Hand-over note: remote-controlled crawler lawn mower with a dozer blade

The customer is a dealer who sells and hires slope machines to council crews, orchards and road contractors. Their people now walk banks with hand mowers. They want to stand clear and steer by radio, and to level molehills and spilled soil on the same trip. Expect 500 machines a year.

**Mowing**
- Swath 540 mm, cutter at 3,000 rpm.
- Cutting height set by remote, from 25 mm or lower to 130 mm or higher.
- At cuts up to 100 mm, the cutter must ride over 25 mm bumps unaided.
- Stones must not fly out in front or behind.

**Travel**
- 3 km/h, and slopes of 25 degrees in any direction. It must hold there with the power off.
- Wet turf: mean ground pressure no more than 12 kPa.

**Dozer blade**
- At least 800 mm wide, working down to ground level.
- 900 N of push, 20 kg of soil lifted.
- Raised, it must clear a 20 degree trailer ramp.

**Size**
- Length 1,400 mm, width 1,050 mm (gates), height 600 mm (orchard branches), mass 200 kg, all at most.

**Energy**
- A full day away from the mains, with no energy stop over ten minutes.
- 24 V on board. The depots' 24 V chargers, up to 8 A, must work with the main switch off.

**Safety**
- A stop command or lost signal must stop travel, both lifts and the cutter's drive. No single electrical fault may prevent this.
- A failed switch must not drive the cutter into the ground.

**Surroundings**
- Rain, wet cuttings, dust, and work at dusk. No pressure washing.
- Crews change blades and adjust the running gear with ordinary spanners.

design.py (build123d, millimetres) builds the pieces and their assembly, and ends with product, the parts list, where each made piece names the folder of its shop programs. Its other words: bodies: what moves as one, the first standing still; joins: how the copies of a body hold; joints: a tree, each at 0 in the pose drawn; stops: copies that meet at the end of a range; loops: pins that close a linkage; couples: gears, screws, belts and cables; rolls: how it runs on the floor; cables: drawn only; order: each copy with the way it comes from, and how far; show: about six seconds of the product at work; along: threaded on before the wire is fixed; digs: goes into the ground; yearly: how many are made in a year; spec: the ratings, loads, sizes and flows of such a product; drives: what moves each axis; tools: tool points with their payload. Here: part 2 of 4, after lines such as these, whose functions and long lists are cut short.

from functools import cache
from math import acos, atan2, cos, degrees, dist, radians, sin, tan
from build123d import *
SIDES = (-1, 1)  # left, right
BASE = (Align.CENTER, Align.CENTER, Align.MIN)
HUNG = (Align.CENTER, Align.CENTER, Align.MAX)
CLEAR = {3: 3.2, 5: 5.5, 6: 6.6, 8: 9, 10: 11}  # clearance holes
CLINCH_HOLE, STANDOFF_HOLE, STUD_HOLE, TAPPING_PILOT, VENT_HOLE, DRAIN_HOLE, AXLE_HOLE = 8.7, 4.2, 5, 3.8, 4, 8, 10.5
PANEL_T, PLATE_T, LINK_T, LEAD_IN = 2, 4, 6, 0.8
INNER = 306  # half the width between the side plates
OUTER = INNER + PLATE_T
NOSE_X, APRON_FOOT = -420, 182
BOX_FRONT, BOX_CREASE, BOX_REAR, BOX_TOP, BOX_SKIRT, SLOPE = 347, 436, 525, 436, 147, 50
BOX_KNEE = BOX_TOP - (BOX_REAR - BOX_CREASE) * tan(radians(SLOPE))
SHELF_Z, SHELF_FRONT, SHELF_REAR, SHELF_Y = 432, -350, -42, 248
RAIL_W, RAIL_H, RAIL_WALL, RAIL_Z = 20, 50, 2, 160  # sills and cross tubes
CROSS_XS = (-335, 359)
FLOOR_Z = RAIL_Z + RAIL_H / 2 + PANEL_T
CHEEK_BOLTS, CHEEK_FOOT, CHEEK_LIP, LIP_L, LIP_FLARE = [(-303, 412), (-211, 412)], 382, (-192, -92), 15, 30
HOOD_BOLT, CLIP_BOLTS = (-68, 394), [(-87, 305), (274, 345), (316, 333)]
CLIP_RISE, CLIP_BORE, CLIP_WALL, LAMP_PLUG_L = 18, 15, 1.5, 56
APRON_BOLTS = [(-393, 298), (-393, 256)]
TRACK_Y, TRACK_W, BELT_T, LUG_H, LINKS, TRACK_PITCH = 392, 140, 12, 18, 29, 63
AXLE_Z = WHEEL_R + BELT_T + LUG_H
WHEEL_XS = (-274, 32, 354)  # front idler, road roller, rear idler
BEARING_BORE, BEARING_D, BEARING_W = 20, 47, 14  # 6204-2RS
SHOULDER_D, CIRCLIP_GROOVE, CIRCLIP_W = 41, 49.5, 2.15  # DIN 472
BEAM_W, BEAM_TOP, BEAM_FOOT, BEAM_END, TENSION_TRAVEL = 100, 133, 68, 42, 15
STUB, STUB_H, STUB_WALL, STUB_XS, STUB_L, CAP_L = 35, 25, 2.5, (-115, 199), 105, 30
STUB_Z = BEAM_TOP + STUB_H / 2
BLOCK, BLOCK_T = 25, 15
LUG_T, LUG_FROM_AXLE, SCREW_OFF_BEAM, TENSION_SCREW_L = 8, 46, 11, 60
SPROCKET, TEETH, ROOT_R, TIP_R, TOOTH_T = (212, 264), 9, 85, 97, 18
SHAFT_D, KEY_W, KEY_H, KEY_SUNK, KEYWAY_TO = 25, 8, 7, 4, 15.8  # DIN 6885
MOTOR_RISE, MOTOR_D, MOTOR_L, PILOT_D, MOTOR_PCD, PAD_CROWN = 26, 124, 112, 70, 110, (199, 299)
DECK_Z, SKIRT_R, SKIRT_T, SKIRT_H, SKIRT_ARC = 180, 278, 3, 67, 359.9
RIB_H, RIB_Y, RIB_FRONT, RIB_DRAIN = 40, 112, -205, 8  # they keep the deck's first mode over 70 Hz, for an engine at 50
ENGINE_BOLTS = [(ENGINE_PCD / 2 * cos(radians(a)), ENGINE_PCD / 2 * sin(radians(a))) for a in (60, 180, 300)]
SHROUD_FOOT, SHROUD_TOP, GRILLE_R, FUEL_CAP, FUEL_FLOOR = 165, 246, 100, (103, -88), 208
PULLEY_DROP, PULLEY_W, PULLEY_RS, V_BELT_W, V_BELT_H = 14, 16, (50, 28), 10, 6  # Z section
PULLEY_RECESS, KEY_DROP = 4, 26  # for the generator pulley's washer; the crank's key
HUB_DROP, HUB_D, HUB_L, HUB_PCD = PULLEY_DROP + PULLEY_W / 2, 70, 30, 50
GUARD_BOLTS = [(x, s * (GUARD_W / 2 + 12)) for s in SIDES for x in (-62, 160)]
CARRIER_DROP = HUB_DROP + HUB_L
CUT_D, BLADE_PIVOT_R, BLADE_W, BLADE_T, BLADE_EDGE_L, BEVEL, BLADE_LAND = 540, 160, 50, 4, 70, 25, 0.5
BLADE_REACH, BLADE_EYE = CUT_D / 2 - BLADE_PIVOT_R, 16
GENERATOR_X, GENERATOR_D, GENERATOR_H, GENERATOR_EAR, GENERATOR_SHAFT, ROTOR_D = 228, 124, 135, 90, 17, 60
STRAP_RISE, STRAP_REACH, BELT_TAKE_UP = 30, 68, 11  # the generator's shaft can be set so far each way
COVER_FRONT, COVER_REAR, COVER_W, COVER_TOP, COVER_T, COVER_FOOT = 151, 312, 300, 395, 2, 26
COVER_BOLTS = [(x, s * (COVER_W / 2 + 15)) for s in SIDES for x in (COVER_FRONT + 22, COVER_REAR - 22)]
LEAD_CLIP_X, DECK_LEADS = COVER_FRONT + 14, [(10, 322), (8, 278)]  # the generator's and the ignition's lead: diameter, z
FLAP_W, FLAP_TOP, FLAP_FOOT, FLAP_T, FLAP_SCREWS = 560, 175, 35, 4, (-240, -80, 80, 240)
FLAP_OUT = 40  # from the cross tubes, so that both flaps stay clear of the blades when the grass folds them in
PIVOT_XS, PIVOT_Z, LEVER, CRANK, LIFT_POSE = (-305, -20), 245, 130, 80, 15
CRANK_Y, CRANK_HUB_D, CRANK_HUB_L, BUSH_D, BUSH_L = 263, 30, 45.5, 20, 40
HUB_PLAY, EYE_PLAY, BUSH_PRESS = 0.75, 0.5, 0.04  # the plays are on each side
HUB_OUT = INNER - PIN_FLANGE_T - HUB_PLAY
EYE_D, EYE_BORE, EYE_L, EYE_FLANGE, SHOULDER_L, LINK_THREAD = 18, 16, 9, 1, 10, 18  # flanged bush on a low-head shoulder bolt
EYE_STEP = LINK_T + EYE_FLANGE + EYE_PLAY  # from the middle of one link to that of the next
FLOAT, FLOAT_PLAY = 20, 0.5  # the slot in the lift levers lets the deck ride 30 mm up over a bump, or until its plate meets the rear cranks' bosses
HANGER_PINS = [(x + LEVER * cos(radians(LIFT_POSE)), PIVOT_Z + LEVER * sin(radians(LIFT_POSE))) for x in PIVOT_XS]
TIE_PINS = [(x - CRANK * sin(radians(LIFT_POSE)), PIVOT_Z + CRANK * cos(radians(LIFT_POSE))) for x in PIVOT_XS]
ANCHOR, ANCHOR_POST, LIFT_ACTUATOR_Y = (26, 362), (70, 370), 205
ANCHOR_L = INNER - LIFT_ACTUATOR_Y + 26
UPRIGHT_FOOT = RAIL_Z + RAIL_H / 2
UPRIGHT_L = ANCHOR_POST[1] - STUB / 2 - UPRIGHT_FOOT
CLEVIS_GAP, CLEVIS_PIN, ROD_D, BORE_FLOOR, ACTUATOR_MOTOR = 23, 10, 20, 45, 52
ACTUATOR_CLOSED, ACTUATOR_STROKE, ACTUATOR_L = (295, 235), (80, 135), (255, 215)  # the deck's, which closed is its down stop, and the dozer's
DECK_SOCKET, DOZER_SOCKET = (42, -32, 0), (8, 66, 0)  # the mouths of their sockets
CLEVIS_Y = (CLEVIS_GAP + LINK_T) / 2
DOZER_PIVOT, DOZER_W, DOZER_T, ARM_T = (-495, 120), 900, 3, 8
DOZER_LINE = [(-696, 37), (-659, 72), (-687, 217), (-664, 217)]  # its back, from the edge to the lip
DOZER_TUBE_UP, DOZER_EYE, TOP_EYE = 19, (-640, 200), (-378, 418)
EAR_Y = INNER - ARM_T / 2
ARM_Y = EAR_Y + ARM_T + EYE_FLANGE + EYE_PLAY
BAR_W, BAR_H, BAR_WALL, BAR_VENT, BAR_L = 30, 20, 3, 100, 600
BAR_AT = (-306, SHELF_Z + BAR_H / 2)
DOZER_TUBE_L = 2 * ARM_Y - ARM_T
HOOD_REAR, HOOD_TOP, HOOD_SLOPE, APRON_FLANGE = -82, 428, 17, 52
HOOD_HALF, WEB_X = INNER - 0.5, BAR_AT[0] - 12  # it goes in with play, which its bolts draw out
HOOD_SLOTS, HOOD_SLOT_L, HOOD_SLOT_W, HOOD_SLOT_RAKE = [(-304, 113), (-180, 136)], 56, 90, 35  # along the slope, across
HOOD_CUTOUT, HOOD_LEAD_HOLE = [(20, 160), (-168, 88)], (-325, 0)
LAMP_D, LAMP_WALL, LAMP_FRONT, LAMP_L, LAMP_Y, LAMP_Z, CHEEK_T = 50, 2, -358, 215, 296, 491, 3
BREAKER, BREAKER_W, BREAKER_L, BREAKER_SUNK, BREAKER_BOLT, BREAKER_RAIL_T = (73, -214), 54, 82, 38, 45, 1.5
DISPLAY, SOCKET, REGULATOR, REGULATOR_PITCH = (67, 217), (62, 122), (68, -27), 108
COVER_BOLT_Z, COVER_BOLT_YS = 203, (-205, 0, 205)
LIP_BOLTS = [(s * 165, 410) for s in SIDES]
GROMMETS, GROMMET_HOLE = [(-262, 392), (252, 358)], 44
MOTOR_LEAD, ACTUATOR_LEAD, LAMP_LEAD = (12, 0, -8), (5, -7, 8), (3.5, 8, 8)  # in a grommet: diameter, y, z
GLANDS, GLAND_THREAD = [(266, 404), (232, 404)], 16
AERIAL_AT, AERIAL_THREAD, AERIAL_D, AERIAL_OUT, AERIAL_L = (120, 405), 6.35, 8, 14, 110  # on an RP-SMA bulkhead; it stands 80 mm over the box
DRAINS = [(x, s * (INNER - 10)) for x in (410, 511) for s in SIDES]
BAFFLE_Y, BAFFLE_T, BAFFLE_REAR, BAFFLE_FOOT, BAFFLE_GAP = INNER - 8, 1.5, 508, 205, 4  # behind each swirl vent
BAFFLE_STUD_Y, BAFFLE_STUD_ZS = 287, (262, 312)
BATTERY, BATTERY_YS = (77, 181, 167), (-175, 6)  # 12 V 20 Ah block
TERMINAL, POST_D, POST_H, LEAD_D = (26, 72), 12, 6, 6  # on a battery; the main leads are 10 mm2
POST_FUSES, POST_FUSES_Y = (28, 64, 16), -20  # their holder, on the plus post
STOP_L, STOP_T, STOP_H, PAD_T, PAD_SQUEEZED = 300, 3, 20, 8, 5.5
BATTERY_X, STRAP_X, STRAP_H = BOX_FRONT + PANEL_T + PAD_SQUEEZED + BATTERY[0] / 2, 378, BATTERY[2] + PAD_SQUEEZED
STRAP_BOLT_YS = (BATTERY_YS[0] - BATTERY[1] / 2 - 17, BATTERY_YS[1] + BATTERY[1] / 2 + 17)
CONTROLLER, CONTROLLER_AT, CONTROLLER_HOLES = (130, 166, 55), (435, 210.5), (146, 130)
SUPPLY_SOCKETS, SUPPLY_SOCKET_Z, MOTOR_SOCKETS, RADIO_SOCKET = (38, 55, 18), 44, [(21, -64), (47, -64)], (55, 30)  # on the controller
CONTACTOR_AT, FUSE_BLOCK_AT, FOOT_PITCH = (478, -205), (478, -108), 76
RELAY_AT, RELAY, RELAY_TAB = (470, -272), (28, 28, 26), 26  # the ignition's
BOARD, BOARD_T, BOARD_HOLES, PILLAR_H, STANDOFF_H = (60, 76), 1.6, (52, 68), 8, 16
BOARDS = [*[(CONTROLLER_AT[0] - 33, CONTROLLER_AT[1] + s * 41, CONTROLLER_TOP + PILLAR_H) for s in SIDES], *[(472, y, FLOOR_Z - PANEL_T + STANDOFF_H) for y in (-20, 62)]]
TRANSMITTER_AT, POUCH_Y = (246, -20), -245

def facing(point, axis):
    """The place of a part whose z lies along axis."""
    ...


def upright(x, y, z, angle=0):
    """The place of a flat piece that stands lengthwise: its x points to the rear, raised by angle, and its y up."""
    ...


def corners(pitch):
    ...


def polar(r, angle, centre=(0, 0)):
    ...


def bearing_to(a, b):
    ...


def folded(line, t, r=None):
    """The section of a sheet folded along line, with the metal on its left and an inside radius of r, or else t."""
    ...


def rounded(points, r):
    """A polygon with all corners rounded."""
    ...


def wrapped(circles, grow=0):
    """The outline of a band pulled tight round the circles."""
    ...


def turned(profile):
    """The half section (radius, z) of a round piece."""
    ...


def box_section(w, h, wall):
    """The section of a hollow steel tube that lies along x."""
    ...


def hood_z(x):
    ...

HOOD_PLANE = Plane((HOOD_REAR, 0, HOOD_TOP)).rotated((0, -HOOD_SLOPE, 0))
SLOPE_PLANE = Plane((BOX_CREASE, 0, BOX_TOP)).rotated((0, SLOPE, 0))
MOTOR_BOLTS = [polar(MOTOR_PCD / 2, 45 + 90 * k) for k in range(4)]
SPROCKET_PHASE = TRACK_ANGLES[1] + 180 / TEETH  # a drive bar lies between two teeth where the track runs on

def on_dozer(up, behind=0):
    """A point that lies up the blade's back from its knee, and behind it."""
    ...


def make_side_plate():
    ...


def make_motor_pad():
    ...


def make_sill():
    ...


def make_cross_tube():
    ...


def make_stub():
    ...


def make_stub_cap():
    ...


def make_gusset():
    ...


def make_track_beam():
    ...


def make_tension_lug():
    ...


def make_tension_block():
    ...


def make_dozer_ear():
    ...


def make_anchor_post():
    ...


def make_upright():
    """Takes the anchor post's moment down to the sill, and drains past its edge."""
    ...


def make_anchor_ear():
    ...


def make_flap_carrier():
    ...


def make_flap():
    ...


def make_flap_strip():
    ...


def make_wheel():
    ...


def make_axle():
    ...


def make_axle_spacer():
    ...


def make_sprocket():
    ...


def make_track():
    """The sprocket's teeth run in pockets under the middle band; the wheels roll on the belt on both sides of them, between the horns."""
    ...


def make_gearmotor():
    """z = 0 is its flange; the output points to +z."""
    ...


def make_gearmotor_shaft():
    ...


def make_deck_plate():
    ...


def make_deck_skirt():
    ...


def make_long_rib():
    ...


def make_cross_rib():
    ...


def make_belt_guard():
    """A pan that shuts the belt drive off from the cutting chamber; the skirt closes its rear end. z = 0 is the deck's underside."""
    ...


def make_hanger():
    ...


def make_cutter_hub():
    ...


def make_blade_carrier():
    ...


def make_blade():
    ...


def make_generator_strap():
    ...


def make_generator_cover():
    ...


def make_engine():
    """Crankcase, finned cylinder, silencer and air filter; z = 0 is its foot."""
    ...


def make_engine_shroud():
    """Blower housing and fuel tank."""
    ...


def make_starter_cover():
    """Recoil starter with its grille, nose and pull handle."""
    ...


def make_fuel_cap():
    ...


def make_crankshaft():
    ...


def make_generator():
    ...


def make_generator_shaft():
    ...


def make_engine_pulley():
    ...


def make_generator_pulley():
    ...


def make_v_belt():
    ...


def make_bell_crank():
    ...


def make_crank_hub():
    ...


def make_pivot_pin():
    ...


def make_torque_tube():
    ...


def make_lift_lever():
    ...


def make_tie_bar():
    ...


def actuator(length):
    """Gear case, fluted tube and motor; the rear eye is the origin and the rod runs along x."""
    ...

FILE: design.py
def make_deck_actuator():
    with BuildPart() as case:
        add(actuator(ACTUATOR_L[0]))
        with Locations(facing(DECK_SOCKET, (0, 1, 0))):
            Cylinder(6, 12, align=BASE)
    return case.part


def make_dozer_actuator():
    return actuator(ACTUATOR_L[1])


def make_deck_actuator_lid():
    with BuildPart() as lid:
        extrude(Plane.YZ.offset(24) * wrapped([((ACTUATOR_MOTOR - 14, 0), 20), ((ACTUATOR_MOTOR, 0), 25)]), -8)
        fillet(lid.edges().group_by(Axis.X)[0], 3)
    return lid.part


def make_dozer_actuator_lid():
    with BuildPart() as lid:
        add(make_deck_actuator_lid())
        with Locations(facing(DOZER_SOCKET, (1, 0, 0))):
            Cylinder(6, 12, align=BASE)
    return lid.part


def make_actuator_rod(closed):
    with BuildPart() as rod:
        with BuildSketch(Plane.YZ.offset(12)):
            Circle(ROD_D / 2)
        extrude(amount=BORE_FLOOR + 0.2 - closed - 12)
        chamfer(rod.edges().group_by(Axis.X)[-1], 1.5)
        Hole((CLEVIS_PIN + 0.1) / 2)
    return rod.part


# ---------------------------------------------------------------- dozer


def make_dozer_blade():
    with BuildPart() as blade:
        extrude(Plane.XZ * folded(DOZER_LINE, DOZER_T), DOZER_W / 2, both=True)
    return blade.part


def make_push_arm():
    with BuildPart() as arm:
        with BuildSketch():
            add(wrapped([(DOZER_PIVOT, 15), (on_dozer(DOZER_TUBE_UP - 3, -2), 18)]))
            Polygon(on_dozer(-20), on_dozer(80), on_dozer(80, -40), on_dozer(-20, -40), align=None, mode=Mode.SUBTRACT)
            with Locations(DOZER_PIVOT):
                Circle(10.2 / 2, mode=Mode.SUBTRACT)
        extrude(amount=ARM_T / 2, both=True)
    return arm.part


def make_dozer_tube():
    with BuildPart() as tube:
        extrude(box_section(BAR_H, BAR_W, BAR_WALL), DOZER_TUBE_L / 2, both=True)
        with Locations((BAR_VENT, 0, 0)):
            Cylinder(VENT_HOLE / 2, BAR_W, align=HUNG, mode=Mode.SUBTRACT)
    return tube.part


def make_dozer_lug():
    foot = DOZER_TUBE_UP + BAR_W / 2
    with BuildPart() as lug:
        with BuildSketch():
            Polygon(on_dozer(foot), on_dozer(foot, BAR_H - 4), polar(13, -10, DOZER_EYE), polar(13, 130, DOZER_EYE), on_dozer(126), align=None)
            with Locations(DOZER_EYE):
                Circle(14)
                Circle((CLEVIS_PIN + 0.3) / 2, mode=Mode.SUBTRACT)
        extrude(amount=LINK_T / 2, both=True)
    return lug.part


# ---------------------------------------------------------------- hood and lamps


def make_hood():
    shoulder_u = (SHELF_FRONT - 3 - HOOD_REAR) / cos(radians(HOOD_SLOPE))
    with BuildPart() as hood:
        extrude(Plane.XZ * folded([(HOOD_REAR, HOOD_TOP), (NOSE_X, hood_z(NOSE_X)), (NOSE_X, APRON_FOOT)], PANEL_T), HOOD_HALF - 3 * PANEL_T, both=True)
        apron = folded([(NOSE_X + APRON_FLANGE, HOOD_HALF), (NOSE_X, HOOD_HALF), (NOSE_X, -HOOD_HALF), (NOSE_X + APRON_FLANGE, -HOOD_HALF)], PANEL_T)
        extrude(Plane.XY.offset(APRON_FOOT) * apron, APRON_BOLTS[0][1] + 14 - APRON_FOOT)
        with BuildSketch(HOOD_PLANE):
            add(rounded([*HOOD_CUTOUT, *[(u, -y) for u, y in HOOD_CUTOUT[::-1]], (200, -HOOD_CUTOUT[0][1]), (200, HOOD_CUTOUT[0][1])], 85))
            for s in SIDES:
                add(rounded([(shoulder_u, s * SHELF_Y), (20, s * SHELF_Y), (20, s * 340), (shoulder_u, s * 340)], 1))
                for u, y in HOOD_SLOTS:
                    add(rounded([(u, s * y), (u + HOOD_SLOT_L, s * (y + 6)), (u + HOOD_SLOT_L + HOOD_SLOT_RAKE, s * (y + HOOD_SLOT_W + 6)), (u + HOOD_SLOT_RAKE, s * (y + HOOD_SLOT_W))], 2))
            with Locations(HOOD_LEAD_HOLE):
                Circle(8)
        extrude(amount=-PANEL_T, mode=Mode.SUBTRACT)
        with BuildSketch(Plane.XZ):
            with Locations(*APRON_BOLTS):
                Circle(CLINCH_HOLE / 2)
        extrude(amount=INNER, both=True, mode=Mode.SUBTRACT)
    return hood.part


def make_right_shoulder():
    end, flange_foot = SHELF_REAR - 3 * PANEL_T, HOOD_BOLT[1] - 13
    with BuildPart() as shoulder:
        section = folded([(HOOD_HALF, flange_foot), (HOOD_HALF, SHELF_Z), (SHELF_Y, SHELF_Z), (SHELF_Y, hood_z(SHELF_FRONT) - 8)], PANEL_T)
        extrude(Plane.YZ.offset(SHELF_FRONT) * section, end - SHELF_FRONT)
        tab = folded([(SHELF_REAR, 350), (SHELF_REAR, SHELF_Z), (end - 5, SHELF_Z)], PANEL_T)
        extrude(Plane.XZ.offset(-SHELF_Y - 2.5 * PANEL_T) * tab, -(HOOD_HALF - SHELF_Y - 9 * PANEL_T))
        with BuildSketch(Plane.XZ.offset(-SHELF_Y)):
            Polygon((SHELF_FRONT, 300), (end, 300), (end, hood_z(-130) - 8), (-130, hood_z(-130) - 8), (SHELF_FRONT, hood_z(SHELF_FRONT) - 8), align=None)
        extrude(amount=-PANEL_T, mode=Mode.SUBTRACT)
        with BuildSketch(Plane.XZ.offset(-HOOD_HALF)):
            with Locations(*CHEEK_BOLTS, HOOD_BOLT):
                Circle(CLINCH_HOLE / 2)
        extrude(amount=PANEL_T, mode=Mode.SUBTRACT)
    return shoulder.part


def make_left_shoulder():
    with BuildPart() as shoulder:
        add(mirror(make_right_shoulder(), Plane.XZ, mode=Mode.PRIVATE))
    return shoulder.part


def make_shoulder_web():
    """Carries the hood bar's load across the shoulder to its bolts."""
    across_shoulder, snipe = HOOD_HALF - SHELF_Y - 2 * PANEL_T - 0.4, 4
    with BuildPart() as web:
        with BuildSketch():
            Polygon((0, -78), (8, -78), (across_shoulder, -47), (across_shoulder, -snipe), (across_shoulder - snipe, 0), (snipe, 0), (0, -snipe), align=None)
        extrude(amount=CHEEK_T / 2, both=True)
    return web.part


def make_hood_bar():
    with BuildPart() as bar:
        extrude(box_section(BAR_W, BAR_H, BAR_WALL), BAR_L / 2, both=True)
    return bar.part


def make_hood_ear():
    """It is notched round the bar's front and underside."""
    front, foot = BAR_AT[0] - BAR_W / 2, BAR_AT[1] - BAR_H / 2
    with BuildPart() as ear:
        with BuildSketch():
            Polygon((front + BAR_W - 5, foot - 6), (front + BAR_W - 5, foot), (front, foot), (front, foot + BAR_H - 4), polar(14.8, 108, TOP_EYE), polar(14.8, 285, TOP_EYE), align=None)
            with Locations(TOP_EYE):
                Circle(15)
                Circle((CLEVIS_PIN + 0.3) / 2, mode=Mode.SUBTRACT)
        extrude(amount=LINK_T / 2, both=True)
    return ear.part


def make_right_cheek():
    top, fold = LAMP_Z - (LAMP_D ** 2 / 4 - (OUTER - LAMP_Y) ** 2) ** 0.5, (OUTER, CHEEK_FOOT - 4)
    with BuildPart() as cheek:
        with BuildSketch(Plane.XZ.offset(-OUTER)):
            add(rounded([(-348, 422), (-332, CHEEK_FOOT), (-88, CHEEK_FOOT), (-80, 428), (-173, top), (-300, top)], 3))
            with Locations(*CHEEK_BOLTS):
                Circle(7.5 / 2, mode=Mode.SUBTRACT)
        extrude(amount=-CHEEK_T)
        lip = folded([(OUTER, CHEEK_FOOT + 5), fold, polar(LIP_L, LIP_FLARE - 90, fold)], CHEEK_T)
        extrude(Plane.YZ.offset(CHEEK_LIP[0]) * lip, CHEEK_LIP[1] - CHEEK_LIP[0], dir=(1, 0, 0))
    return cheek.part


def make_left_cheek():
    with BuildPart() as cheek:
        add(mirror(make_right_cheek(), Plane.XZ, mode=Mode.PRIVATE))
    return cheek.part


def make_lamp_tube():
    with BuildPart() as tube:
        Cylinder(LAMP_D / 2, LAMP_L, align=BASE)
        Hole(LAMP_D / 2 - LAMP_WALL)
    return tube.part


def make_lamp():
    r = LAMP_D / 2 + 1
    with BuildPart() as lamp:
        revolve(turned([(0, -70), (r - 3.2, -70), (r - 3.2, 0), (r, 0), (r, 6), (r - 1.5, 7), (r - 1.5, 9), (r, 10), (r, 17), (r - 2, 19), (r - 5, 19), (r - 6, 15), (0, 15)]), Axis.Z)
    return lamp.part


def make_lamp_lens():
    with BuildPart() as lens:
        revolve(turned([(0, 0), (LAMP_D / 2 - 5.2, 0), (LAMP_D / 2 - 5.2, 1.5), (12, 3.2), (0, 4)]), Axis.Z)
    return lens.part


def make_lamp_cap():
    with BuildPart() as cap:
        Cylinder(LAMP_D / 2, 5, align=BASE)
        fillet(cap.edges().group_by(Axis.Z)[-1], 2)
        Cylinder(LAMP_D / 2 - LAMP_WALL - 1, 14, align=HUNG)
        with Locations(*[(0, 0, -3.5 * k) for k in (1, 2, 3)]):
            Cylinder(LAMP_D / 2 - LAMP_WALL + 0.4, 1.5, align=HUNG)  # ribs
        Cylinder(LAMP_D / 2 - LAMP_WALL - 4, 14, align=HUNG, mode=Mode.SUBTRACT)
        with Locations((0, -16, 5)):
            Hole(3.5 / 2)
    return cap.part


# ---------------------------------------------------------------- rear box


def make_box_tray():
    floor, back = FLOOR_Z - PANEL_T, BOX_REAR - PANEL_T
    with BuildPart() as tray:
        extrude(Plane.XZ * folded([(BOX_FRONT, BOX_TOP - 2 * PANEL_T), (BOX_FRONT, floor), (back, floor), (back, COVER_BOLT_Z + 14)], PANEL_T), INNER, both=True)
        with BuildSketch(Plane.YZ.offset(BOX_FRONT)):
            with Locations(*GROMMETS):
                Circle(GROMMET_HOLE / 2)
            with Locations(*GLANDS):
                Circle((GLAND_THREAD + 0.4) / 2)
            with Locations(*LIP_BOLTS):
                Circle(CLINCH_HOLE / 2)
            with Locations(*WALL_STUDS):
                Circle(STUD_HOLE / 2)
            with Locations(AERIAL_AT):
                Circle(6.6 / 2)
        extrude(amount=PANEL_T, mode=Mode.SUBTRACT)
        with BuildSketch(Plane.YZ.offset(back)):
            with Locations(*[(y, COVER_BOLT_Z) for y in COVER_BOLT_YS]):
                Circle(CLINCH_HOLE / 2)
        extrude(amount=-PANEL_T, mode=Mode.SUBTRACT)
        with BuildSketch(Plane.XY.offset(floor)):
            with Locations(*[(STRAP_X, y) for y in STRAP_BOLT_YS]):
                Circle(CLINCH_HOLE / 2)
            with Locations(*FLOOR_STUDS):
                Circle(STUD_HOLE / 2)
            with Locations(*DRAINS):
                Circle(DRAIN_HOLE / 2)
            with Locations(*[p[:2] for p in BOARDS[2:]]), Locations(*corners(BOARD_HOLES)):
                Circle(STANDOFF_HOLE / 2)
        extrude(amount=PANEL_T, mode=Mode.SUBTRACT)
    return tray.part


def make_rear_cover():
    front = BOX_FRONT - PANEL_T
    with BuildPart() as cover:
        extrude(Plane.XZ * folded([(BOX_REAR, BOX_SKIRT), (BOX_REAR, BOX_KNEE), (BOX_CREASE, BOX_TOP), (front, BOX_TOP), (front, BOX_TOP - 15)], PANEL_T), INNER - 0.75, both=True)
        with BuildSketch(Plane.YZ.offset(front)):
            with Locations(*LIP_BOLTS):
                Circle(14)
                Rectangle(28, 14, align=(Align.CENTER, Align.MIN))
                Circle(7.5 / 2, mode=Mode.SUBTRACT)
        extrude(amount=PANEL_T)
        with BuildSketch(SLOPE_PLANE):
            with Locations(BREAKER):
                Rectangle(BREAKER_L + 0.8, BREAKER_W + 0.8)
            with Locations(DISPLAY):
                Rectangle(28.4, 60.4)
            with Locations(SOCKET):
                Circle(22.4 / 2)
            with Locations(*SLOPE_BOLTS):
                Circle(CLEAR[6] / 2)
        extrude(amount=-PANEL_T, mode=Mode.SUBTRACT)
        with BuildSketch(Plane.YZ.offset(BOX_REAR)):
            with Locations(*[(y, COVER_BOLT_Z) for y in COVER_BOLT_YS]):
                Circle(7.5 / 2)
        extrude(amount=-PANEL_T, mode=Mode.SUBTRACT)
    return cover.part


def make_right_baffle():
    """What comes in by the vent or the cover's edge runs down behind it to the drains; the air goes round."""
    wall = BOX_FRONT + PANEL_T
    front, top, low = wall + 5, BOX_TOP - PANEL_T - BAFFLE_GAP, BAFFLE_STUD_ZS[0] - 12
    with BuildPart() as baffle:
        with BuildSketch(Plane.XZ.offset(-BAFFLE_Y)):
            add(rounded([(front, BAFFLE_FOOT), (BAFFLE_REAR, BAFFLE_FOOT), (BAFFLE_REAR, top), (front, top)], 4))
        extrude(amount=BAFFLE_T)
        split(bisect_by=SLOPE_PLANE.offset(-PANEL_T - BAFFLE_GAP), keep=Keep.BOTTOM)
        flange = folded([(front + 5, BAFFLE_Y), (wall, BAFFLE_Y), (wall, BAFFLE_STUD_Y - 10)], BAFFLE_T)
        extrude(Plane.XY.offset(low) * flange, BAFFLE_STUD_ZS[1] + 12 - low, dir=UP)
        with BuildSketch(Plane.YZ.offset(wall)):
            with Locations(*WALL_STUDS[2:]):
                Circle(CLEAR[5] / 2)
        extrude(amount=BAFFLE_T, mode=Mode.SUBTRACT)
    return baffle.part


def make_left_baffle():
    with BuildPart() as baffle:
        add(mirror(make_right_baffle(), Plane.XZ, mode=Mode.PRIVATE))
    return baffle.part


def make_breaker_rail():  # 35 mm rail
    half, low = BREAKER_W / 2 + 2, PANEL_T - BREAKER_SUNK
    with BuildPart() as rail:
        section = folded([(BREAKER_BOLT + 12, 0), (half, 0), (half, low), (-half, low), (-half, 0), (-BREAKER_BOLT - 12, 0)], BREAKER_RAIL_T)
        extrude(Plane.YZ * section, 35 / 2, both=True)
        with Locations((0, -BREAKER_BOLT), (0, BREAKER_BOLT)):
            Hole(CLINCH_HOLE / 2)
    return rail.part


def make_battery_strap():
    half, end = BATTERY[1] + 0.5, BATTERY[1] + 29
    with BuildPart() as strap:
        extrude(Plane.YZ * folded([(-end, 0), (-half, 0), (-half, STRAP_H), (half, STRAP_H), (half, 0), (end, 0)], PANEL_T), 12.5, both=True)
        with Locations((0, -BATTERY[1] - 17), (0, BATTERY[1] + 17)):
            Hole(7.5 / 2)
    return strap.part


def make_battery_pad():
    with BuildPart() as pad:
        Box(25, STOP_L, PAD_T, align=HUNG)
    return pad.part


def make_battery_stop():
    with BuildPart() as stop:
        Box(STOP_T, STOP_L, STOP_H, align=BASE)
    return stop.part


def make_battery():
    with BuildPart() as battery:
        Box(*BATTERY, align=BASE)
        fillet(battery.edges().group_by(Axis.Z)[-1], 3)
        with Locations(*[(TERMINAL[0], s * TERMINAL[1], BATTERY[2]) for s in SIDES]):
            Cylinder(POST_D / 2, POST_H, align=BASE)
        with Locations(*[(TERMINAL[0], s * TERMINAL[1], BATTERY[2] + POST_H) for s in SIDES]):
            Hole(5 / 2, 12)
    return battery.part


def make_terminal_boot():
    """z = 0 is the post's top; the lead leaves along y."""
    with BuildPart() as boot:
        with Locations((0, 0, -POST_H)):
            Cylinder(POST_D / 2 + 2.5, POST_H + LEAD_D + 2, align=BASE)
        fillet(boot.edges().group_by(Axis.Z)[-1], 3)
        with BuildSketch(Plane.XZ):
            with Locations((0, LEAD_D / 2)):
                Circle(LEAD_D / 2 + 1.5)
        extrude(amount=-18)
        with BuildSketch(Plane.XZ):
            with Locations((0, LEAD_D / 2)):
                Circle(LEAD_D / 2)
        extrude(amount=-18, mode=Mode.SUBTRACT)
        with Locations((0, 0, -POST_H)):
            Cylinder(POST_D / 2 - 0.2, POST_H + LEAD_D + 0.5, align=BASE, mode=Mode.SUBTRACT)
    return boot.part


def make_post_fuses():
    """z = 0 is the post's top; its bar lies on the post, at the foot of a well for the bolt."""
    with BuildPart() as holder:
        with BuildSketch():
            with Locations((-2, POST_FUSES_Y)):
                RectangleRounded(*POST_FUSES[:2], 4)
        extrude(amount=POST_FUSES[2])
        with Locations((0, 0, POST_FUSES[2])):
            CounterBoreHole(CLEAR[5] / 2, 8, POST_FUSES[2] - 2)
    return holder.part


def make_controller():
    with BuildPart() as case:
        Box(*CONTROLLER, align=BASE)
        fillet(case.edges().filter_by(Axis.Z), 6)
        Box(CONTROLLER_HOLES[0] + 14, CONTROLLER_HOLES[1] + 16, 3, align=BASE)
        with Locations(*corners(CONTROLLER_HOLES)):
            Hole(CLEAR[5] / 2)
        with Locations((33, -12, CONTROLLER[2])):
            Box(60, 60, 6, align=BASE)  # fan guard
            with PolarLocations(17, 12):
                Box(20, 3, 4, align=(Align.CENTER, Align.CENTER, Align.MIN), mode=Mode.SUBTRACT)
        with Locations(*[(x, -CONTROLLER[1] / 2, SUPPLY_SOCKET_Z) for x in SUPPLY_SOCKETS]):
            Box(14, 16, 14)  # plus, minus and logic supply
        with Locations(*[(*p, CONTROLLER[2]) for p in MOTOR_SOCKETS]):
            Box(22, 22, 8, align=BASE)
        with Locations((*RADIO_SOCKET, CONTROLLER[2])):
            Box(10, 8, 6, align=BASE)
        for x, y, _ in BOARDS[:2]:
            with Locations((x - CONTROLLER_AT[0], y - CONTROLLER_AT[1], CONTROLLER[2])), Locations(*corners(BOARD_HOLES)):
                Cylinder(3, PILLAR_H, align=BASE)
                Cylinder(3 / 2, PILLAR_H, align=BASE, mode=Mode.SUBTRACT)
    return case.part


def make_relay_board():
    with BuildPart() as board:
        with BuildSketch():
            RectangleRounded(*BOARD, 2)
            with Locations(*corners(BOARD_HOLES)):
                Circle(CLEAR[3] / 2, mode=Mode.SUBTRACT)
        extrude(amount=BOARD_T)
    return board.part


def make_receiver():
    with BuildPart() as receiver:
        Box(45, 28, 14, align=BASE)
        fillet(receiver.edges().filter_by(Axis.Z), 3)
        with Locations((-16, 0, 14)):
            Box(9, 22, 6, mode=Mode.SUBTRACT)  # servo sockets
    return receiver.part


def make_contactor():
    with BuildPart() as contactor:
        Box(34, FOOT_PITCH + 14, 3, align=BASE)
        Cylinder(24, 58, align=BASE)
        with Locations((0, -12, 58), (0, 12, 58)):
            Cylinder(4, 12, align=BASE)  # terminals
        with Locations((0, -FOOT_PITCH / 2), (0, FOOT_PITCH / 2)):
            Hole(CLEAR[5] / 2)
    return contactor.part


def make_fuse_block():
    with BuildPart() as block:
        Box(34, FOOT_PITCH + 14, 3, align=BASE)
        Box(50, 56, 24, align=BASE)
        with Locations((0, 0, 24)), GridLocations(0, 9, 1, 6):
            Box(19, 5, 8, align=BASE)  # blade fuses
        with Locations((0, -FOOT_PITCH / 2), (0, FOOT_PITCH / 2)):
            Hole(CLEAR[5] / 2)
    return block.part


def make_ignition_relay():
    with BuildPart() as relay:
        Box(*RELAY, align=BASE)
        fillet(relay.edges().filter_by(Axis.Z), 2)
        with Locations((RELAY_TAB, 0, 0)):
            Cylinder(8, 3, align=BASE)
            Box(RELAY_TAB, 16, 3, align=(Align.MAX, Align.CENTER, Align.MIN))
            Hole(CLEAR[5] / 2)
    return relay.part


def make_regulator():
    with BuildPart() as regulator:
        Box(64, REGULATOR_PITCH + 20, 16, align=HUNG)
        with Locations((0, 0, -16)), GridLocations(0, 10, 1, 9):
            Box(64, 3, 14, align=HUNG)
        with Locations((0, -REGULATOR_PITCH / 2), (0, REGULATOR_PITCH / 2)):
            Hole(6 / 2)
    return regulator.part


def make_breaker():
    with BuildPart() as breaker:
        with BuildSketch(Plane.XZ):
            foot, half = -BREAKER_SUNK - 6, BREAKER_L / 2
            Polygon((-half, foot), (-17.5, foot), (-17.5, -BREAKER_SUNK), (17.5, -BREAKER_SUNK), (17.5, foot), (half, foot), (half, 14), (24, 17), (22.5, 30), (-18, 30), (-19.5, 17), (-half, 14), align=None)
        extrude(amount=BREAKER_W / 2, both=True)
        with BuildSketch(Plane.XZ):
            under = -BREAKER_SUNK - BREAKER_RAIL_T - 0.1
            for s in SIDES:
                add(rounded([(s * 18, under), (s * 16.8, under), (s * 17.6, foot), (s * 18, foot)], 0.1))  # catches under the rail
        extrude(amount=BREAKER_W / 2, both=True)
        with Locations((-20, 0, foot), (20, 0, foot)):
            Box(2, BREAKER_W, 22, align=BASE, mode=Mode.SUBTRACT)
        with Locations((-30, -13.5, 18), (-30, 13.5, 18), (33, -13.5, 18), (33, 13.5, 18)):
            Hole(3, 12)  # terminal screws
        with Locations((0, 0, 30)):
            Box(BREAKER_L, 0.8, 2, mode=Mode.SUBTRACT)
    return breaker.part


def make_breaker_handle():
    with BuildPart() as handle:
        with Locations((8, -13.5, 30), (8, 13.5, 30)):
            Box(16, 12, 7, align=BASE)
        with Locations((17, 0, 34)):
            Box(12, BREAKER_W - 2, 9, align=BASE)
        fillet(handle.edges().filter_by(Axis.Y).group_by(Axis.Z)[-1], 2.5)
    return handle.part


def make_display():
    with BuildPart() as display:
        with BuildSketch():
            RectangleRounded(34, 68, 2)
        extrude(amount=3)
        Box(28, 60, 22, align=HUNG)
        with BuildSketch(Plane.YZ):
            for s in SIDES:
                add(rounded([(s * 29, -PANEL_T), (s * 30.8, -PANEL_T), (s * 29.5, -12), (s * 29, -12)], 0.1))
        extrude(amount=5, both=True)
        with Locations((0, 0, 3)):
            Box(25, 57, 1.5, align=HUNG, mode=Mode.SUBTRACT)
    return display.part


def make_display_glass():
    with BuildPart() as glass:
        Box(25, 57, 1, align=BASE)
    return glass.part


def make_charging_socket():
    with BuildPart() as socket:
        Cylinder(16, 13, align=BASE)
        fillet(socket.edges().group_by(Axis.Z)[-1], 3)
        with Locations((6, -17, 0)):
            Box(10, 12, 7, align=BASE)  # hinge of its dust cap
        Cylinder(22 / 2, 24, align=HUNG)
    return socket.part


def make_panel_nut(d, flats):
    with BuildPart() as nut:
        with BuildSketch():
            RegularPolygon(flats / 2, 6, major_radius=False)
            Circle(d / 2, mode=Mode.SUBTRACT)
        extrude(amount=5)
    return nut.part


def make_gland():
    with BuildPart() as gland:
        revolve(turned([(0, -8), (GLAND_THREAD / 2, -8), (GLAND_THREAD / 2, 5.5), (10.5, 5.5), (10.5, 20), (7.5, 25), (0, 25)]), Axis.Z)
        add(hexagon(20, 3.5))
        Hole(10 / 2)
    return gland.part


def grommet(hole, leads):
    """It is slit to each lead (diameter, y, z), so that the lead goes in with its plug on."""
    r = hole / 2
    with BuildPart() as ring:
        revolve(turned([(0, -PANEL_T - 2), (r, -PANEL_T - 2), (r + 1.5, -PANEL_T), (r, -PANEL_T), (r, 0), (r + 3, 0), (r + 2, 2), (0, 2)]), Axis.Z)
        for d, y, z in leads:
            with Locations(Pos(-y, z) * Rot(0, 0, bearing_to((0, 0), (-y, z)))):
                Hole(d / 2)
                Box(hole, 0.2, 20, align=(Align.MIN, Align.CENTER, Align.CENTER), mode=Mode.SUBTRACT)
    return ring.part


def make_box_grommet():
    return grommet(GROMMET_HOLE, (MOTOR_LEAD, ACTUATOR_LEAD, LAMP_LEAD))


def make_hood_grommet():
    return grommet(16, [(ACTUATOR_LEAD[0], 0, 0)])


def make_clip(bore):
    with BuildPart() as clip:
        with BuildSketch(Plane.YZ):
            with Locations((CLIP_RISE - 1, 0)):
                Rectangle(CLIP_RISE + 8, 2, align=(Align.MAX, Align.MIN))
            with Locations((CLIP_RISE, bore / 2 + CLIP_WALL)):
                Circle(bore / 2 + CLIP_WALL)
                Circle(bore / 2, mode=Mode.SUBTRACT)
        extrude(amount=7, both=True)
        Cylinder(CLEAR[6] / 2, 6, mode=Mode.SUBTRACT)
    return clip.part


def make_lamp_plug():
    with BuildPart() as plug:
        Cylinder((CLIP_BORE + 0.04) / 2, LAMP_PLUG_L)
        chamfer(plug.edges().filter_by(GeomType.CIRCLE), 4)
    return plug.part

def make_aerial():
    """z = 0 is the wall's outside, and y is up."""
    with BuildPart() as aerial:
        Cylinder(AERIAL_THREAD / 2, 9, align=HUNG)
        add(hexagon(10, 3))
        Cylinder(AERIAL_D / 2 + 0.5, AERIAL_OUT + 6, align=BASE)
        with BuildSketch(Plane.XZ):
            with Locations((0, AERIAL_OUT)):
                Circle(AERIAL_D / 2)
        extrude(amount=-AERIAL_L, taper=0.7)
        fillet(aerial.edges().group_by(Axis.Y)[-1], 2)
    return aerial.part


def make_transmitter_controls():
    """Gimbals with their sticks, switch panels, keys and the display's frame."""
    with BuildPart() as controls:
        with Locations((0, 0, 14)):
            Box(150, 130, 6, align=BASE)
        with Locations((-13, -59, 20), (-13, 59, 20)):
            Cylinder(25, 17, align=BASE)
            Box(30, 16, 21, align=BASE)
            Cylinder(2.5, 36, align=BASE)
        with Locations((-13, -59, 52), (-13, 59, 52)):
            Cylinder(4.5, 12, align=BASE)
        with BuildSketch(Plane.XY.offset(20)):
            with Locations((-45, 0)):
                RectangleRounded(58, 38, 5)
            with Locations((62, 0)):
                RectangleRounded(52, 72, 3)
            with Locations((16, 0)):
                RectangleRounded(15, 15, 2)
            with Locations((-2, -22), (-2, 22), (22, -42), (22, 42)):
                RectangleRounded(7, 10, 2)
            with Locations(*[(x, s * 47) for s in SIDES for x in (56, 74)]):
                RectangleRounded(15, 10, 3)
            for s in SIDES:
                add(rounded([(-64, s * 34), (-48, s * 40), (-42, s * 74), (-56, s * 72)], 3))
        extrude(amount=26)
        with Locations((-54, -60, 46), (-54, 60, 46), (-62, 0, 46)):
            Cylinder(2.5, 12, align=BASE)
        with Locations((62, 0, 46)):
            Box(42, 62, 1.5, align=HUNG, mode=Mode.SUBTRACT)
    return controls.part


def make_transmitter():
    half = [(-93, 26), (-78, 40), (-56, 92), (10, 92), (30, 86), (93, 88)]
    with BuildPart() as case:
        extrude(rounded([*half, *[(x, -y) for x, y in half[::-1]]], 16), 45)
        fillet(case.edges().group_by(Axis.Z)[-1] + case.edges().group_by(Axis.Z)[0], 7)
        with BuildSketch(Plane.XY.offset(45)):
            for s in SIDES:
                add(rounded([(22, s * 100), (40, s * 58), (104, s * 58), (104, s * 100)], 5))
        extrude(amount=-5, mode=Mode.SUBTRACT)
        with Locations((-13, -59, 37), (-13, 59, 37)):
            Cone(25, 28, 8.5, align=BASE, mode=Mode.SUBTRACT)
        add(make_transmitter_controls(), mode=Mode.SUBTRACT)
        with Locations((62, 0, 46)):
            Box(42, 62, 1.5, align=HUNG, mode=Mode.SUBTRACT)
    return case.part


def make_transmitter_screen():
    with BuildPart() as screen:
        Box(42, 62, 1, align=BASE)
    return screen.part


def make_tool_pouch():
    rows = [(-138, 8, 8, 3, 22), (-126, 10, 22, 10, 22), (-98, 16, 30, 15, 24), (-68, 18, 30, 16, 25), (-38, 12, 21, 13, 21), (-16, 4, 9, 7, 11), (0, 0, 7, 6, 5.8), (14, -2, 9, 5, 7), (30, -4, 13, 4, 8)]  # x, y, half width, half height, z
    with BuildPart() as pouch:
        for sections, wall, mode in ((rows, 0, Mode.ADD), ([(rows[0][0] + 1.5, *rows[0][1:]), *rows[1:]], 1.5, Mode.SUBTRACT)):
            for x, y, wide, high, z in sections:
                with BuildSketch(Plane.YZ.offset(x)):
                    with Locations((y, z)):
                        Ellipse(wide - wall, high - wall)
            loft(mode=mode)
        with Locations((0, 0, 3 - MOTOR_D / 2)):
            Cylinder(MOTOR_D / 2 + 1, 60, rotation=(90, 0, 0), mode=Mode.SUBTRACT)
    return pouch.part


# ---------------------------------------------------------------- standard parts

HEXAGONS = {5: (8, 3.5, 4.7, 6.2), 6: (10, 4, 5.2, 7), 8: (13, 5.3, 6.8, 9.2), 9.525: (14.3, 6, 0, 0), 10: (16, 6.4, 8.4, 11.4)}  # across flats; height of head, nut, lock nut


def hexagon(flats, height):
    with BuildPart() as head:
        with BuildSketch():
            RegularPolygon(flats / 2, 6, major_radius=False)
        extrude(amount=height)
        edge = flats * 0.06
        revolve(turned([(0, 0), (flats / 2, 0), (flats * 0.6, 1.3 * edge), (flats * 0.6, height - 1.3 * edge), (flats / 2, height), (0, height)]), Axis.Z, mode=Mode.INTERSECT)
    return head.part


@cache
def make_bolt(d, length):
    with BuildPart() as bolt:
        Cylinder(d / 2, length, align=HUNG)
        chamfer(bolt.edges().group_by(Axis.Z)[0], 0.6)
        add(hexagon(*HEXAGONS[d][:2]))
    return bolt.part


@cache
def make_nut(d, locking=True):
    flats, _, height, locked = HEXAGONS[d]
    with BuildPart() as nut:
        add(hexagon(flats, height))
        if locking:
            with Locations((0, 0, height)):
                Cone(flats * 0.47, flats * 0.4, locked - height, align=BASE)
        Hole(d / 2)
    return nut.part


@cache
def make_ring(bore, d, height):
    """Washers, bushes and bearing rings."""
    with BuildPart() as ring:
        Cylinder(d / 2, height, align=BASE)
        Hole(bore / 2)
    return ring.part


@cache
def make_shoulder_screw(d, length, thread, thread_l, head_d, head_h):
    with BuildPart() as screw:
        Cylinder(head_d / 2, head_h, align=BASE)
        chamfer(screw.edges().group_by(Axis.Z)[-1], 0.8)
        Cylinder(d / 2 - 0.02, length, align=HUNG)
        Cylinder(thread / 2, length + thread_l, align=HUNG)
        with BuildSketch(Plane.XY.offset(head_h)):
            RegularPolygon(d / 4, 6, major_radius=False)
        extrude(amount=-0.6 * head_h, mode=Mode.SUBTRACT)
    return screw.part


@cache
def make_pan_screw(d, length, head_d, head_h, point=0):
    with BuildPart() as screw:
        revolve(turned([(0, -length), (0.5 if point else d / 2 - 0.35, -length), (d / 2, (point or 0.36) - length), (d / 2, 0), (head_d / 2, 0), (head_d / 2, head_h * 0.5), (head_d * 0.3, head_h), (0, head_h)]), Axis.Z)
        with Locations((0, 0, head_h)), PolarLocations(0, 2, angular_range=180):
            Box(head_d * 0.45, d * 0.2, head_h, mode=Mode.SUBTRACT)
    return screw.part


def make_button_screw():
    with BuildPart() as screw:
        revolve(turned([(0, -20), (4.4, -20), (5, -19.4), (5, 0), (8.75, 0), (8.75, 0.8), (7.95, 2.2), (3.5, 5.5), (0, 5.5)]), Axis.Z)
        with BuildSketch(Plane.XY.offset(5.5)):
            RegularPolygon(3, 6, major_radius=False)
        extrude(amount=-3.5, mode=Mode.SUBTRACT)
    return screw.part


def make_clinch_nut():
    with BuildPart() as nut:
        Cylinder(11 / 2, 4, align=BASE)
        Cylinder(CLINCH_HOLE / 2, 0.9, align=HUNG)
        Hole(6 / 2)
    return nut.part


def make_stud():
    with BuildPart() as stud:
        Cylinder(5 / 2, 12, align=BASE)
        chamfer(stud.edges().group_by(Axis.Z)[-1], 0.6)
    return stud.part


def make_eye_bush():
    with BuildPart() as bush:
        Cylinder(24 / 2, EYE_FLANGE, align=BASE)
        Cylinder((EYE_D + BUSH_PRESS) / 2, EYE_L - EYE_FLANGE, align=HUNG)
        Hole((EYE_BORE + 0.04) / 2)
    return bush.part


def make_blade_bolt():
    with BuildPart() as bolt:
        with BuildSketch():
            RegularPolygon(24 / 2, 6, major_radius=False)
        extrude(amount=5)
        Cylinder(BLADE_EYE / 2 - 0.02, BLADE_T + 0.5, align=HUNG)
        Cylinder(10 / 2, BLADE_T + 19.5, align=HUNG)
    return bolt.part


def make_circlip():
    with BuildPart() as clip:
        with BuildSketch():
            Circle(CIRCLIP_GROOVE / 2)
            Circle(SHOULDER_D / 2, mode=Mode.SUBTRACT)
            Rectangle(CIRCLIP_GROOVE, 12, align=(Align.MIN, Align.CENTER), mode=Mode.SUBTRACT)
        extrude(amount=1.75)
    return clip.part


def make_key():
    with BuildPart() as key:
        with BuildSketch(Plane.YZ.offset(SHAFT_D / 2 - KEY_SUNK)):
            SlotOverall(36, KEY_W, rotation=90)
        extrude(amount=KEY_H)
    return key.part


# ---------------------------------------------------------------- places

SLOPE_BOLTS = [(BREAKER[0], BREAKER[1] + s * BREAKER_BOLT) for s in SIDES] + [(REGULATOR[0], REGULATOR[1] + s * REGULATOR_PITCH / 2) for s in SIDES]
FLOOR_STUDS = [*[(CONTROLLER_AT[0] + x, CONTROLLER_AT[1] + y) for x, y in corners(CONTROLLER_HOLES)], *[(x, y + s * FOOT_PITCH / 2) for x, y in (CONTACTOR_AT, FUSE_BLOCK_AT) for s in SIDES],
               (RELAY_AT[0] + RELAY_TAB, RELAY_AT[1])]
WALL_STUDS = [(s * BAFFLE_STUD_Y, z) for s in SIDES for z in BAFFLE_STUD_ZS]
POSTS = [(BATTERY_X + TERMINAL[0], y + s * TERMINAL[1], FLOOR_Z + BATTERY[2] + POST_H) for y in BATTERY_YS for s in SIDES]  # minus, the series link's two, plus
WHEELS = [(x, s) for s in SIDES for x in WHEEL_XS]
IDLER_ENDS = [(x, s, e, way) for s in SIDES for x, way in ((WHEEL_XS[0], 1), (WHEEL_XS[2], -1)) for e in SIDES]  # way: toward the beam's middle
CRANKS = [(k, s) for k in (0, 1) for s in SIDES]
ACTUATORS = [(ANCHOR, TIE_PINS[0], LIFT_ACTUATOR_Y), (TOP_EYE, DOZER_EYE, 0)]  # rear eye, rod eye, y
CLEVISES = [(eye, y) for *eyes, y in ACTUATORS for eye in eyes]
BLADE_Z = DECK_Z - CARRIER_DROP - LINK_T - 0.25 - BLADE_T
UP, DOWN, FRONT, REAR = (0, 0, 1), (0, 0, -1), (-1, 0, 0), (1, 0, 0)
DECK = Pos(0, 0, DECK_Z)


def across(point, y, way):
    """The place of a part at point (x, z) whose z lies across the machine, toward way."""
    return Location(Plane(origin=(point[0], y, point[1]), x_dir=(1, 0, 0), z_dir=(0, way, 0)))


def on_slope(point, out=0, way=1):
    return SLOPE_PLANE.location * Pos(*point, out) * Rot(0 if way > 0 else 180, 0, 0)


def on_wheel(x, s, out, way=1):
    return across((x, AXLE_Z), s * (TRACK_Y + out), s * way)


def on_sprocket(s, y):
    return across(SPROCKET, s * y, s) * Rot(0, 0, -s * SPROCKET_PHASE)


def on_flap(s, out, y=0):
    return crosswise(CROSS_XS[s > 0] + s * (RAIL_W / 2 + FLAP_OUT + out), s * y, RAIL_Z, s)


def on_actuator(k, rod=False):
    """The deck's actuator has its motor below the tube, the dozer's above."""
    rear, front, y = ACTUATORS[k]
    x, z = front if rod else rear
    return upright(x, y, z, bearing_to(rear, front)) * Rot(180 * k, 0, 0)


def crosswise(x, y, z, s):
    """The place of a flat piece that stands across the machine: its x points outward on side s, and its y up."""
    return Location(Plane(origin=(x, s * y, z), x_dir=(0, s, 0), z_dir=(s, 0, 0)))


def on_lamp(s, x, way):
    return Location(Plane(origin=(x, s * LAMP_Y, LAMP_Z), x_dir=(0, way, 0), z_dir=(way, 0, 0)))


def copies(piece, places):
    return [place * piece for place in places]


if __name__ == "__main__":
    pivots = [((PIVOT_XS[k], PIVOT_Z), s) for k, s in CRANKS]
    hanger_y, tie_y = CRANK_Y - EYE_STEP, CRANK_Y + EYE_STEP
    # Each bushed joint: its place, the face that the screw's shoulder is drawn against, the way its head points, and that link's thickness.
    eyes = ([(HANGER_PINS[k], s * (CRANK_Y - LINK_T / 2), -s, LINK_T) for k, s in CRANKS] + [(TIE_PINS[k], s * (CRANK_Y + LINK_T / 2), s, LINK_T) for k, s in CRANKS]
            + [(DOZER_PIVOT, s * (ARM_Y - ARM_T / 2), -s, ARM_T) for s in SIDES])
    hood_bolts = [(p, s) for s in SIDES for p in (HOOD_BOLT, *APRON_BOLTS)]
    cheek_bolts = [(p, s) for s in SIDES for p in CHEEK_BOLTS]
    clip_bolts = [(p, s) for s in SIDES for p in CLIP_BOLTS]
    motor_bolts = [((SPROCKET[0] + x, SPROCKET[1] + z), s) for s in SIDES for x, z in MOTOR_BOLTS]
    under_deck = [(x, y, DECK_Z - PLATE_T) for x, y in (*ENGINE_BOLTS, (GENERATOR_X, -GENERATOR_EAR))]
    strap_bolts = [(GENERATOR_X, GENERATOR_EAR, DECK_Z + STRAP_RISE + CHEEK_T), (GENERATOR_X + STRAP_REACH, GENERATOR_EAR, DECK_Z + CHEEK_T)]
    carrier_foot, pulley_foot = DECK_Z - CARRIER_DROP - LINK_T, DECK_Z - HUB_DROP + PULLEY_RECESS
    lead_bolts = [(LEAD_CLIP_X, z - CLIP_RISE) for _, z in DECK_LEADS]
    # The faces that the M6 washers lie on.
    long_seats = ([across(p, s * OUTER, s) for p, s in hood_bolts] + [across(p, s * (OUTER + CHEEK_T), s) for p, s in cheek_bolts] + [on_slope(p) for p in SLOPE_BOLTS[2:]]
                  + [Pos(*p, DECK_Z + COVER_T) for p in COVER_BOLTS] + [across(p, s * OUTER, s) for p, s in clip_bolts] + [across(p, COVER_W / 2, 1) for p in lead_bolts])
    short_seats = ([facing((BOX_REAR, y, COVER_BOLT_Z), (1, 0, 0)) for y in COVER_BOLT_YS] + [facing((BOX_FRONT - PANEL_T, *p), (-1, 0, 0)) for p in LIP_BOLTS]
                   + [Pos(STRAP_X, y, FLOOR_Z + PANEL_T) for y in STRAP_BOLT_YS] + [on_slope(p) for p in SLOPE_BOLTS[:2]] + [facing((*p, DECK_Z - PLATE_T - PANEL_T), DOWN) for p in GUARD_BOLTS])
    transmitter = Pos(*TRANSMITTER_AT, COVER_TOP)
    dozer_tube = on_dozer(DOZER_TUBE_UP, BAR_H / 2)
    assembly = Compound(children=[
        *copies(make_side_plate(), [upright(0, s * (INNER + PLATE_T / 2), 0) for s in SIDES]),  # Side plate
        *copies(make_motor_pad(), [upright(0, s * (OUTER + CHEEK_T / 2), 0) for s in SIDES]),  # Motor pad
        *copies(make_sill(), [Pos(sum(CROSS_XS) / 2, s * (INNER - RAIL_W / 2), RAIL_Z) for s in SIDES]),  # Sill
        *copies(make_cross_tube(), [Pos(x, 0, RAIL_Z) * Rot(0, 0, s * 90) for x, s in zip(CROSS_XS, SIDES)]),  # Cross tube
        *copies(make_stub(), [Pos(x, s * (OUTER + STUB_L / 2), STUB_Z) * Rot(0, 0, 90) for s in SIDES for x in STUB_XS]),  # Stub
        *copies(make_stub_cap(), [across((x, STUB_Z), s * (OUTER + STUB_L), s) for s in SIDES for x in STUB_XS]),  # Stub cap
        *copies(make_gusset(), [crosswise(x, OUTER, STUB_Z + STUB_H / 2, s) for s in SIDES for x in STUB_XS]),  # Gusset
        *copies(make_track_beam(), [Pos(0, s * TRACK_Y, 0) for s in SIDES]),  # Track beam
        *copies(make_tension_lug(), [Location(Plane(origin=(x + way * LUG_FROM_AXLE, s * (TRACK_Y + e * BEAM_W / 2), AXLE_Z), x_dir=(0, 0, -s * e), z_dir=(1, 0, 0))) for x, s, e, way in IDLER_ENDS]),  # Tension lug
        *copies(make_dozer_ear(), [upright(0, s * EAR_Y, 0) for s in SIDES]),  # Dozer ear
        Pos(ANCHOR_POST[0], INNER - ANCHOR_L / 2, ANCHOR_POST[1]) * Rot(0, 0, 90) * make_anchor_post(),  # Anchor post-1
        Pos(ANCHOR_POST[0], INNER - STUB_H / 2, UPRIGHT_FOOT + UPRIGHT_L / 2) * Rot(0, 0, 90) * Rot(0, 90, 0) * make_upright(),  # Upright-1
        *copies(make_anchor_ear(), [upright(0, LIFT_ACTUATOR_Y + s * CLEVIS_Y, 0) for s in SIDES]),  # Anchor ear
        Location() * make_box_tray(),  # Box tray-1
        Pos(BATTERY_X + (BATTERY[0] + STOP_T) / 2, sum(BATTERY_YS) / 2, FLOOR_Z) * make_battery_stop(),  # Battery stop-1
        *copies(make_flap_carrier(), [Location(), Pos(sum(CROSS_XS), 0, 0) * Rot(0, 0, 180)]),  # Flap carrier
        *copies(make_flap(), [on_flap(s, 0) for s in SIDES]),  # Debris flap
        *copies(make_flap_strip(), [on_flap(s, FLAP_T) for s in SIDES]),  # Flap strip
        *copies(make_pan_screw(4.8, 16, 9.1, 3.98, 3.84), [on_flap(s, FLAP_T + PANEL_T, y) for s in SIDES for y in FLAP_SCREWS]),  # Tapping screw

        *copies(make_wheel(), [on_wheel(x, s, 0) for x, s in WHEELS]),  # Track wheel
        *copies(make_ring(29.2, BEARING_D, BEARING_W), [on_wheel(x, s, out) for x, s in WHEELS for out in (-BEARING_W, 0)]),  # Bearing outer ring
        *copies(make_ring(BEARING_BORE, 28.6, BEARING_W), [on_wheel(x, s, out) for x, s in WHEELS for out in (-BEARING_W, 0)]),  # Bearing inner ring
        *copies(make_circlip(), [on_wheel(x, s, BEARING_W + 0.2) for x, s in WHEELS]),  # Circlip
        *copies(make_axle(), [on_wheel(x, s, 0) for x, s in WHEELS]),  # Axle
        *copies(make_axle_spacer(), [on_wheel(x, s, BEARING_W) for x, s in WHEELS]),  # Axle spacer
        *copies(make_tension_block(), [on_wheel(x, s, e * BEAM_W / 2, e) for x, s, e, way in IDLER_ENDS]),  # Tension block
        *copies(make_bolt(10, 35), [on_wheel(x, s, e * (BEAM_W / 2 + BLOCK_T), e) for x, s, e, way in IDLER_ENDS]),  # Idler bolt, thread lock
        *copies(make_bolt(8, TENSION_SCREW_L), [facing((x + way * (BLOCK / 2 + TENSION_SCREW_L), s * (TRACK_Y + e * (BEAM_W / 2 + SCREW_OFF_BEAM)), AXLE_Z), (way, 0, 0)) for x, s, e, way in IDLER_ENDS]),  # Tension screw
        *copies(make_nut(8, False), [facing((x + way * (LUG_FROM_AXLE + side * LUG_T / 2), s * (TRACK_Y + e * (BEAM_W / 2 + SCREW_OFF_BEAM)), AXLE_Z), (side * way, 0, 0)) for side in (1, -1) for x, s, e, way in IDLER_ENDS]),  # Tension nut
        *copies(make_gearmotor(), [Location(Plane(origin=(SPROCKET[0], s * INNER, SPROCKET[1]), x_dir=(-s, 0, 0), z_dir=(0, s, 0))) for s in SIDES]),  # Gearmotor
        *copies(make_gearmotor_shaft(), [on_sprocket(s, INNER) for s in SIDES]),  # Gearmotor shaft
        *copies(make_sprocket(), [on_sprocket(s, TRACK_Y) for s in SIDES]),  # Sprocket
        *copies(make_key(), [on_sprocket(s, TRACK_Y) for s in SIDES] + [DECK * Pos(0, 0, -KEY_DROP)]),  # Key
        *copies(make_track(), [upright(0, s * TRACK_Y, 0) for s in SIDES]),  # Track

        *copies(make_bell_crank(), [upright(p[0], s * CRANK_Y, p[1], LIFT_POSE) for p, s in pivots]),  # Bell crank
        *copies(make_crank_hub(), [across(p, s * HUB_OUT, s) for p, s in pivots]),  # Crank hub
        *copies(make_ring(16, BUSH_D + BUSH_PRESS, BUSH_L), [across(p, s * HUB_OUT, -s) for p, s in pivots]),  # Pivot bush
        *copies(make_pivot_pin(), [across(p, s * INNER, -s) for p, s in pivots]),  # Pivot pin
        across((PIVOT_XS[0], PIVOT_Z), 0, 1) * make_torque_tube(),  # Torque tube-1
        *copies(make_lift_lever(), [upright(PIVOT_XS[0], LIFT_ACTUATOR_Y + s * (CLEVIS_Y - FLOAT_PLAY), PIVOT_Z, LIFT_POSE) for s in SIDES]),  # Lift lever
        *copies(make_tie_bar(), [upright((TIE_PINS[0][0] + TIE_PINS[1][0]) / 2, s * tie_y, TIE_PINS[0][1]) for s in SIDES]),  # Tie bar
        *copies(make_eye_bush(), [across(p, y + way * (EYE_FLANGE + EYE_PLAY), -way) for p, y, way, t in eyes]),  # Eye bush
        *copies(make_shoulder_screw(EYE_BORE, SHOULDER_L, 10, LINK_THREAD, 24, 7), [across(p, y + way * SHOULDER_L, way) for p, y, way, t in eyes]),  # Link screw
        *copies(make_nut(10, False), [across(p, y - way * t, -way) for p, y, way, t in eyes]),  # Link nut, thread lock
        on_actuator(0) * make_deck_actuator(),  # Deck actuator-1
        on_actuator(0) * make_deck_actuator_lid(),  # Deck actuator lid-1
        on_actuator(0, True) * make_actuator_rod(ACTUATOR_CLOSED[0]),  # Deck actuator rod-1
        on_actuator(1) * make_dozer_actuator(),  # Dozer actuator-1
        on_actuator(1) * make_dozer_actuator_lid(),  # Dozer actuator lid-1
        on_actuator(1, True) * make_actuator_rod(ACTUATOR_CLOSED[1]),  # Dozer actuator rod-1
        *copies(make_shoulder_screw(CLEVIS_PIN, CLEVIS_GAP + 2 * LINK_T, 8, 13, 16, 7), [across(p, y - CLEVIS_GAP / 2 - LINK_T, -1) for p, y in CLEVISES]),  # Clevis screw
        *copies(make_nut(8), [across(p, y + CLEVIS_GAP / 2 + LINK_T, 1) for p, y in CLEVISES] + [facing((*strap_bolts[1][:2], DECK_Z - PLATE_T), DOWN)]),  # Lock nut M8

        DECK * make_deck_plate(),  # Deck plate-1
        DECK * Pos(0, 0, -PLATE_T) * make_deck_skirt(),  # Deck skirt-1
        *copies(make_hanger(), [upright(HANGER_PINS[k][0], s * hanger_y, HANGER_PINS[k][1]) for k, s in CRANKS]),  # Hanger
        *copies(make_long_rib(), [upright(0, s * RIB_Y, DECK_Z) for s in SIDES]),  # Long rib
        *copies(make_cross_rib(), [crosswise(x, 0, DECK_Z, 1) for x, _ in HANGER_PINS]),  # Cross rib
        DECK * Pos(0, 0, -PLATE_T) * make_belt_guard(),  # Belt guard-1
        DECK * make_engine(),  # Engine-1
        DECK * make_engine_shroud(),  # Engine shroud-1
        DECK * Pos(0, 0, SHROUD_TOP) * make_starter_cover(),  # Starter cover-1
        DECK * Pos(*FUEL_CAP, FUEL_FLOOR) * make_fuel_cap(),  # Fuel cap-1
        DECK * make_crankshaft(),  # Crankshaft-1
        DECK * Pos(0, 0, -PULLEY_DROP) * make_engine_pulley(),  # Engine pulley-1
        DECK * Pos(0, 0, -HUB_DROP) * make_cutter_hub(),  # Cutter hub-1
        DECK * Pos(0, 0, -CARRIER_DROP) * make_blade_carrier(),  # Blade carrier-1
        *copies(make_blade(), [Rot(0, 0, a) * Pos(BLADE_PIVOT_R, 0, BLADE_Z) for a in (180, 0)]),  # Blade
        *copies(make_blade_bolt(), [facing((s * BLADE_PIVOT_R, 0, BLADE_Z - 0.25), DOWN) for s in SIDES]),  # Blade bolt
        *copies(make_nut(10), [Pos(s * BLADE_PIVOT_R, 0, DECK_Z - CARRIER_DROP) for s in SIDES]),  # Lock nut M10
        facing((0, 0, carrier_foot - 2), DOWN) * make_bolt(9.525, 32),  # Crank bolt, thread lock
        DECK * Pos(GENERATOR_X, 0, 0) * make_generator(),  # Generator-1
        DECK * Pos(GENERATOR_X, 0, 0) * make_generator_shaft(),  # Generator shaft-1
        DECK * Pos(GENERATOR_X, 0, -PULLEY_DROP) * make_generator_pulley(),  # Generator pulley-1
        facing((GENERATOR_X, 0, pulley_foot), DOWN) * make_ring(8.4, 23, 4),  # Pulley washer-1
        DECK * Pos(0, 0, -PULLEY_DROP) * make_v_belt(),  # V-belt-1
        DECK * Pos(GENERATOR_X, GENERATOR_EAR, 0) * make_generator_strap(),  # Generator strap-1
        DECK * make_generator_cover(),  # Generator cover-1
        across(lead_bolts[0], COVER_W / 2 - COVER_T, -1) * make_clip(DECK_LEADS[0][0]),  # Generator clip-1
        across(lead_bolts[1], COVER_W / 2 - COVER_T, -1) * make_clip(DECK_LEADS[1][0]),  # Ignition clip-1
        transmitter * make_transmitter(),  # Transmitter-1
        transmitter * make_transmitter_controls(),  # Transmitter controls-1
        transmitter * Pos(62, 0, 44.5) * make_transmitter_screen(),  # Transmitter screen-1

        Location() * make_dozer_blade(),  # Dozer blade-1
        *copies(make_push_arm(), [upright(0, s * ARM_Y, 0) for s in SIDES]),  # Push arm
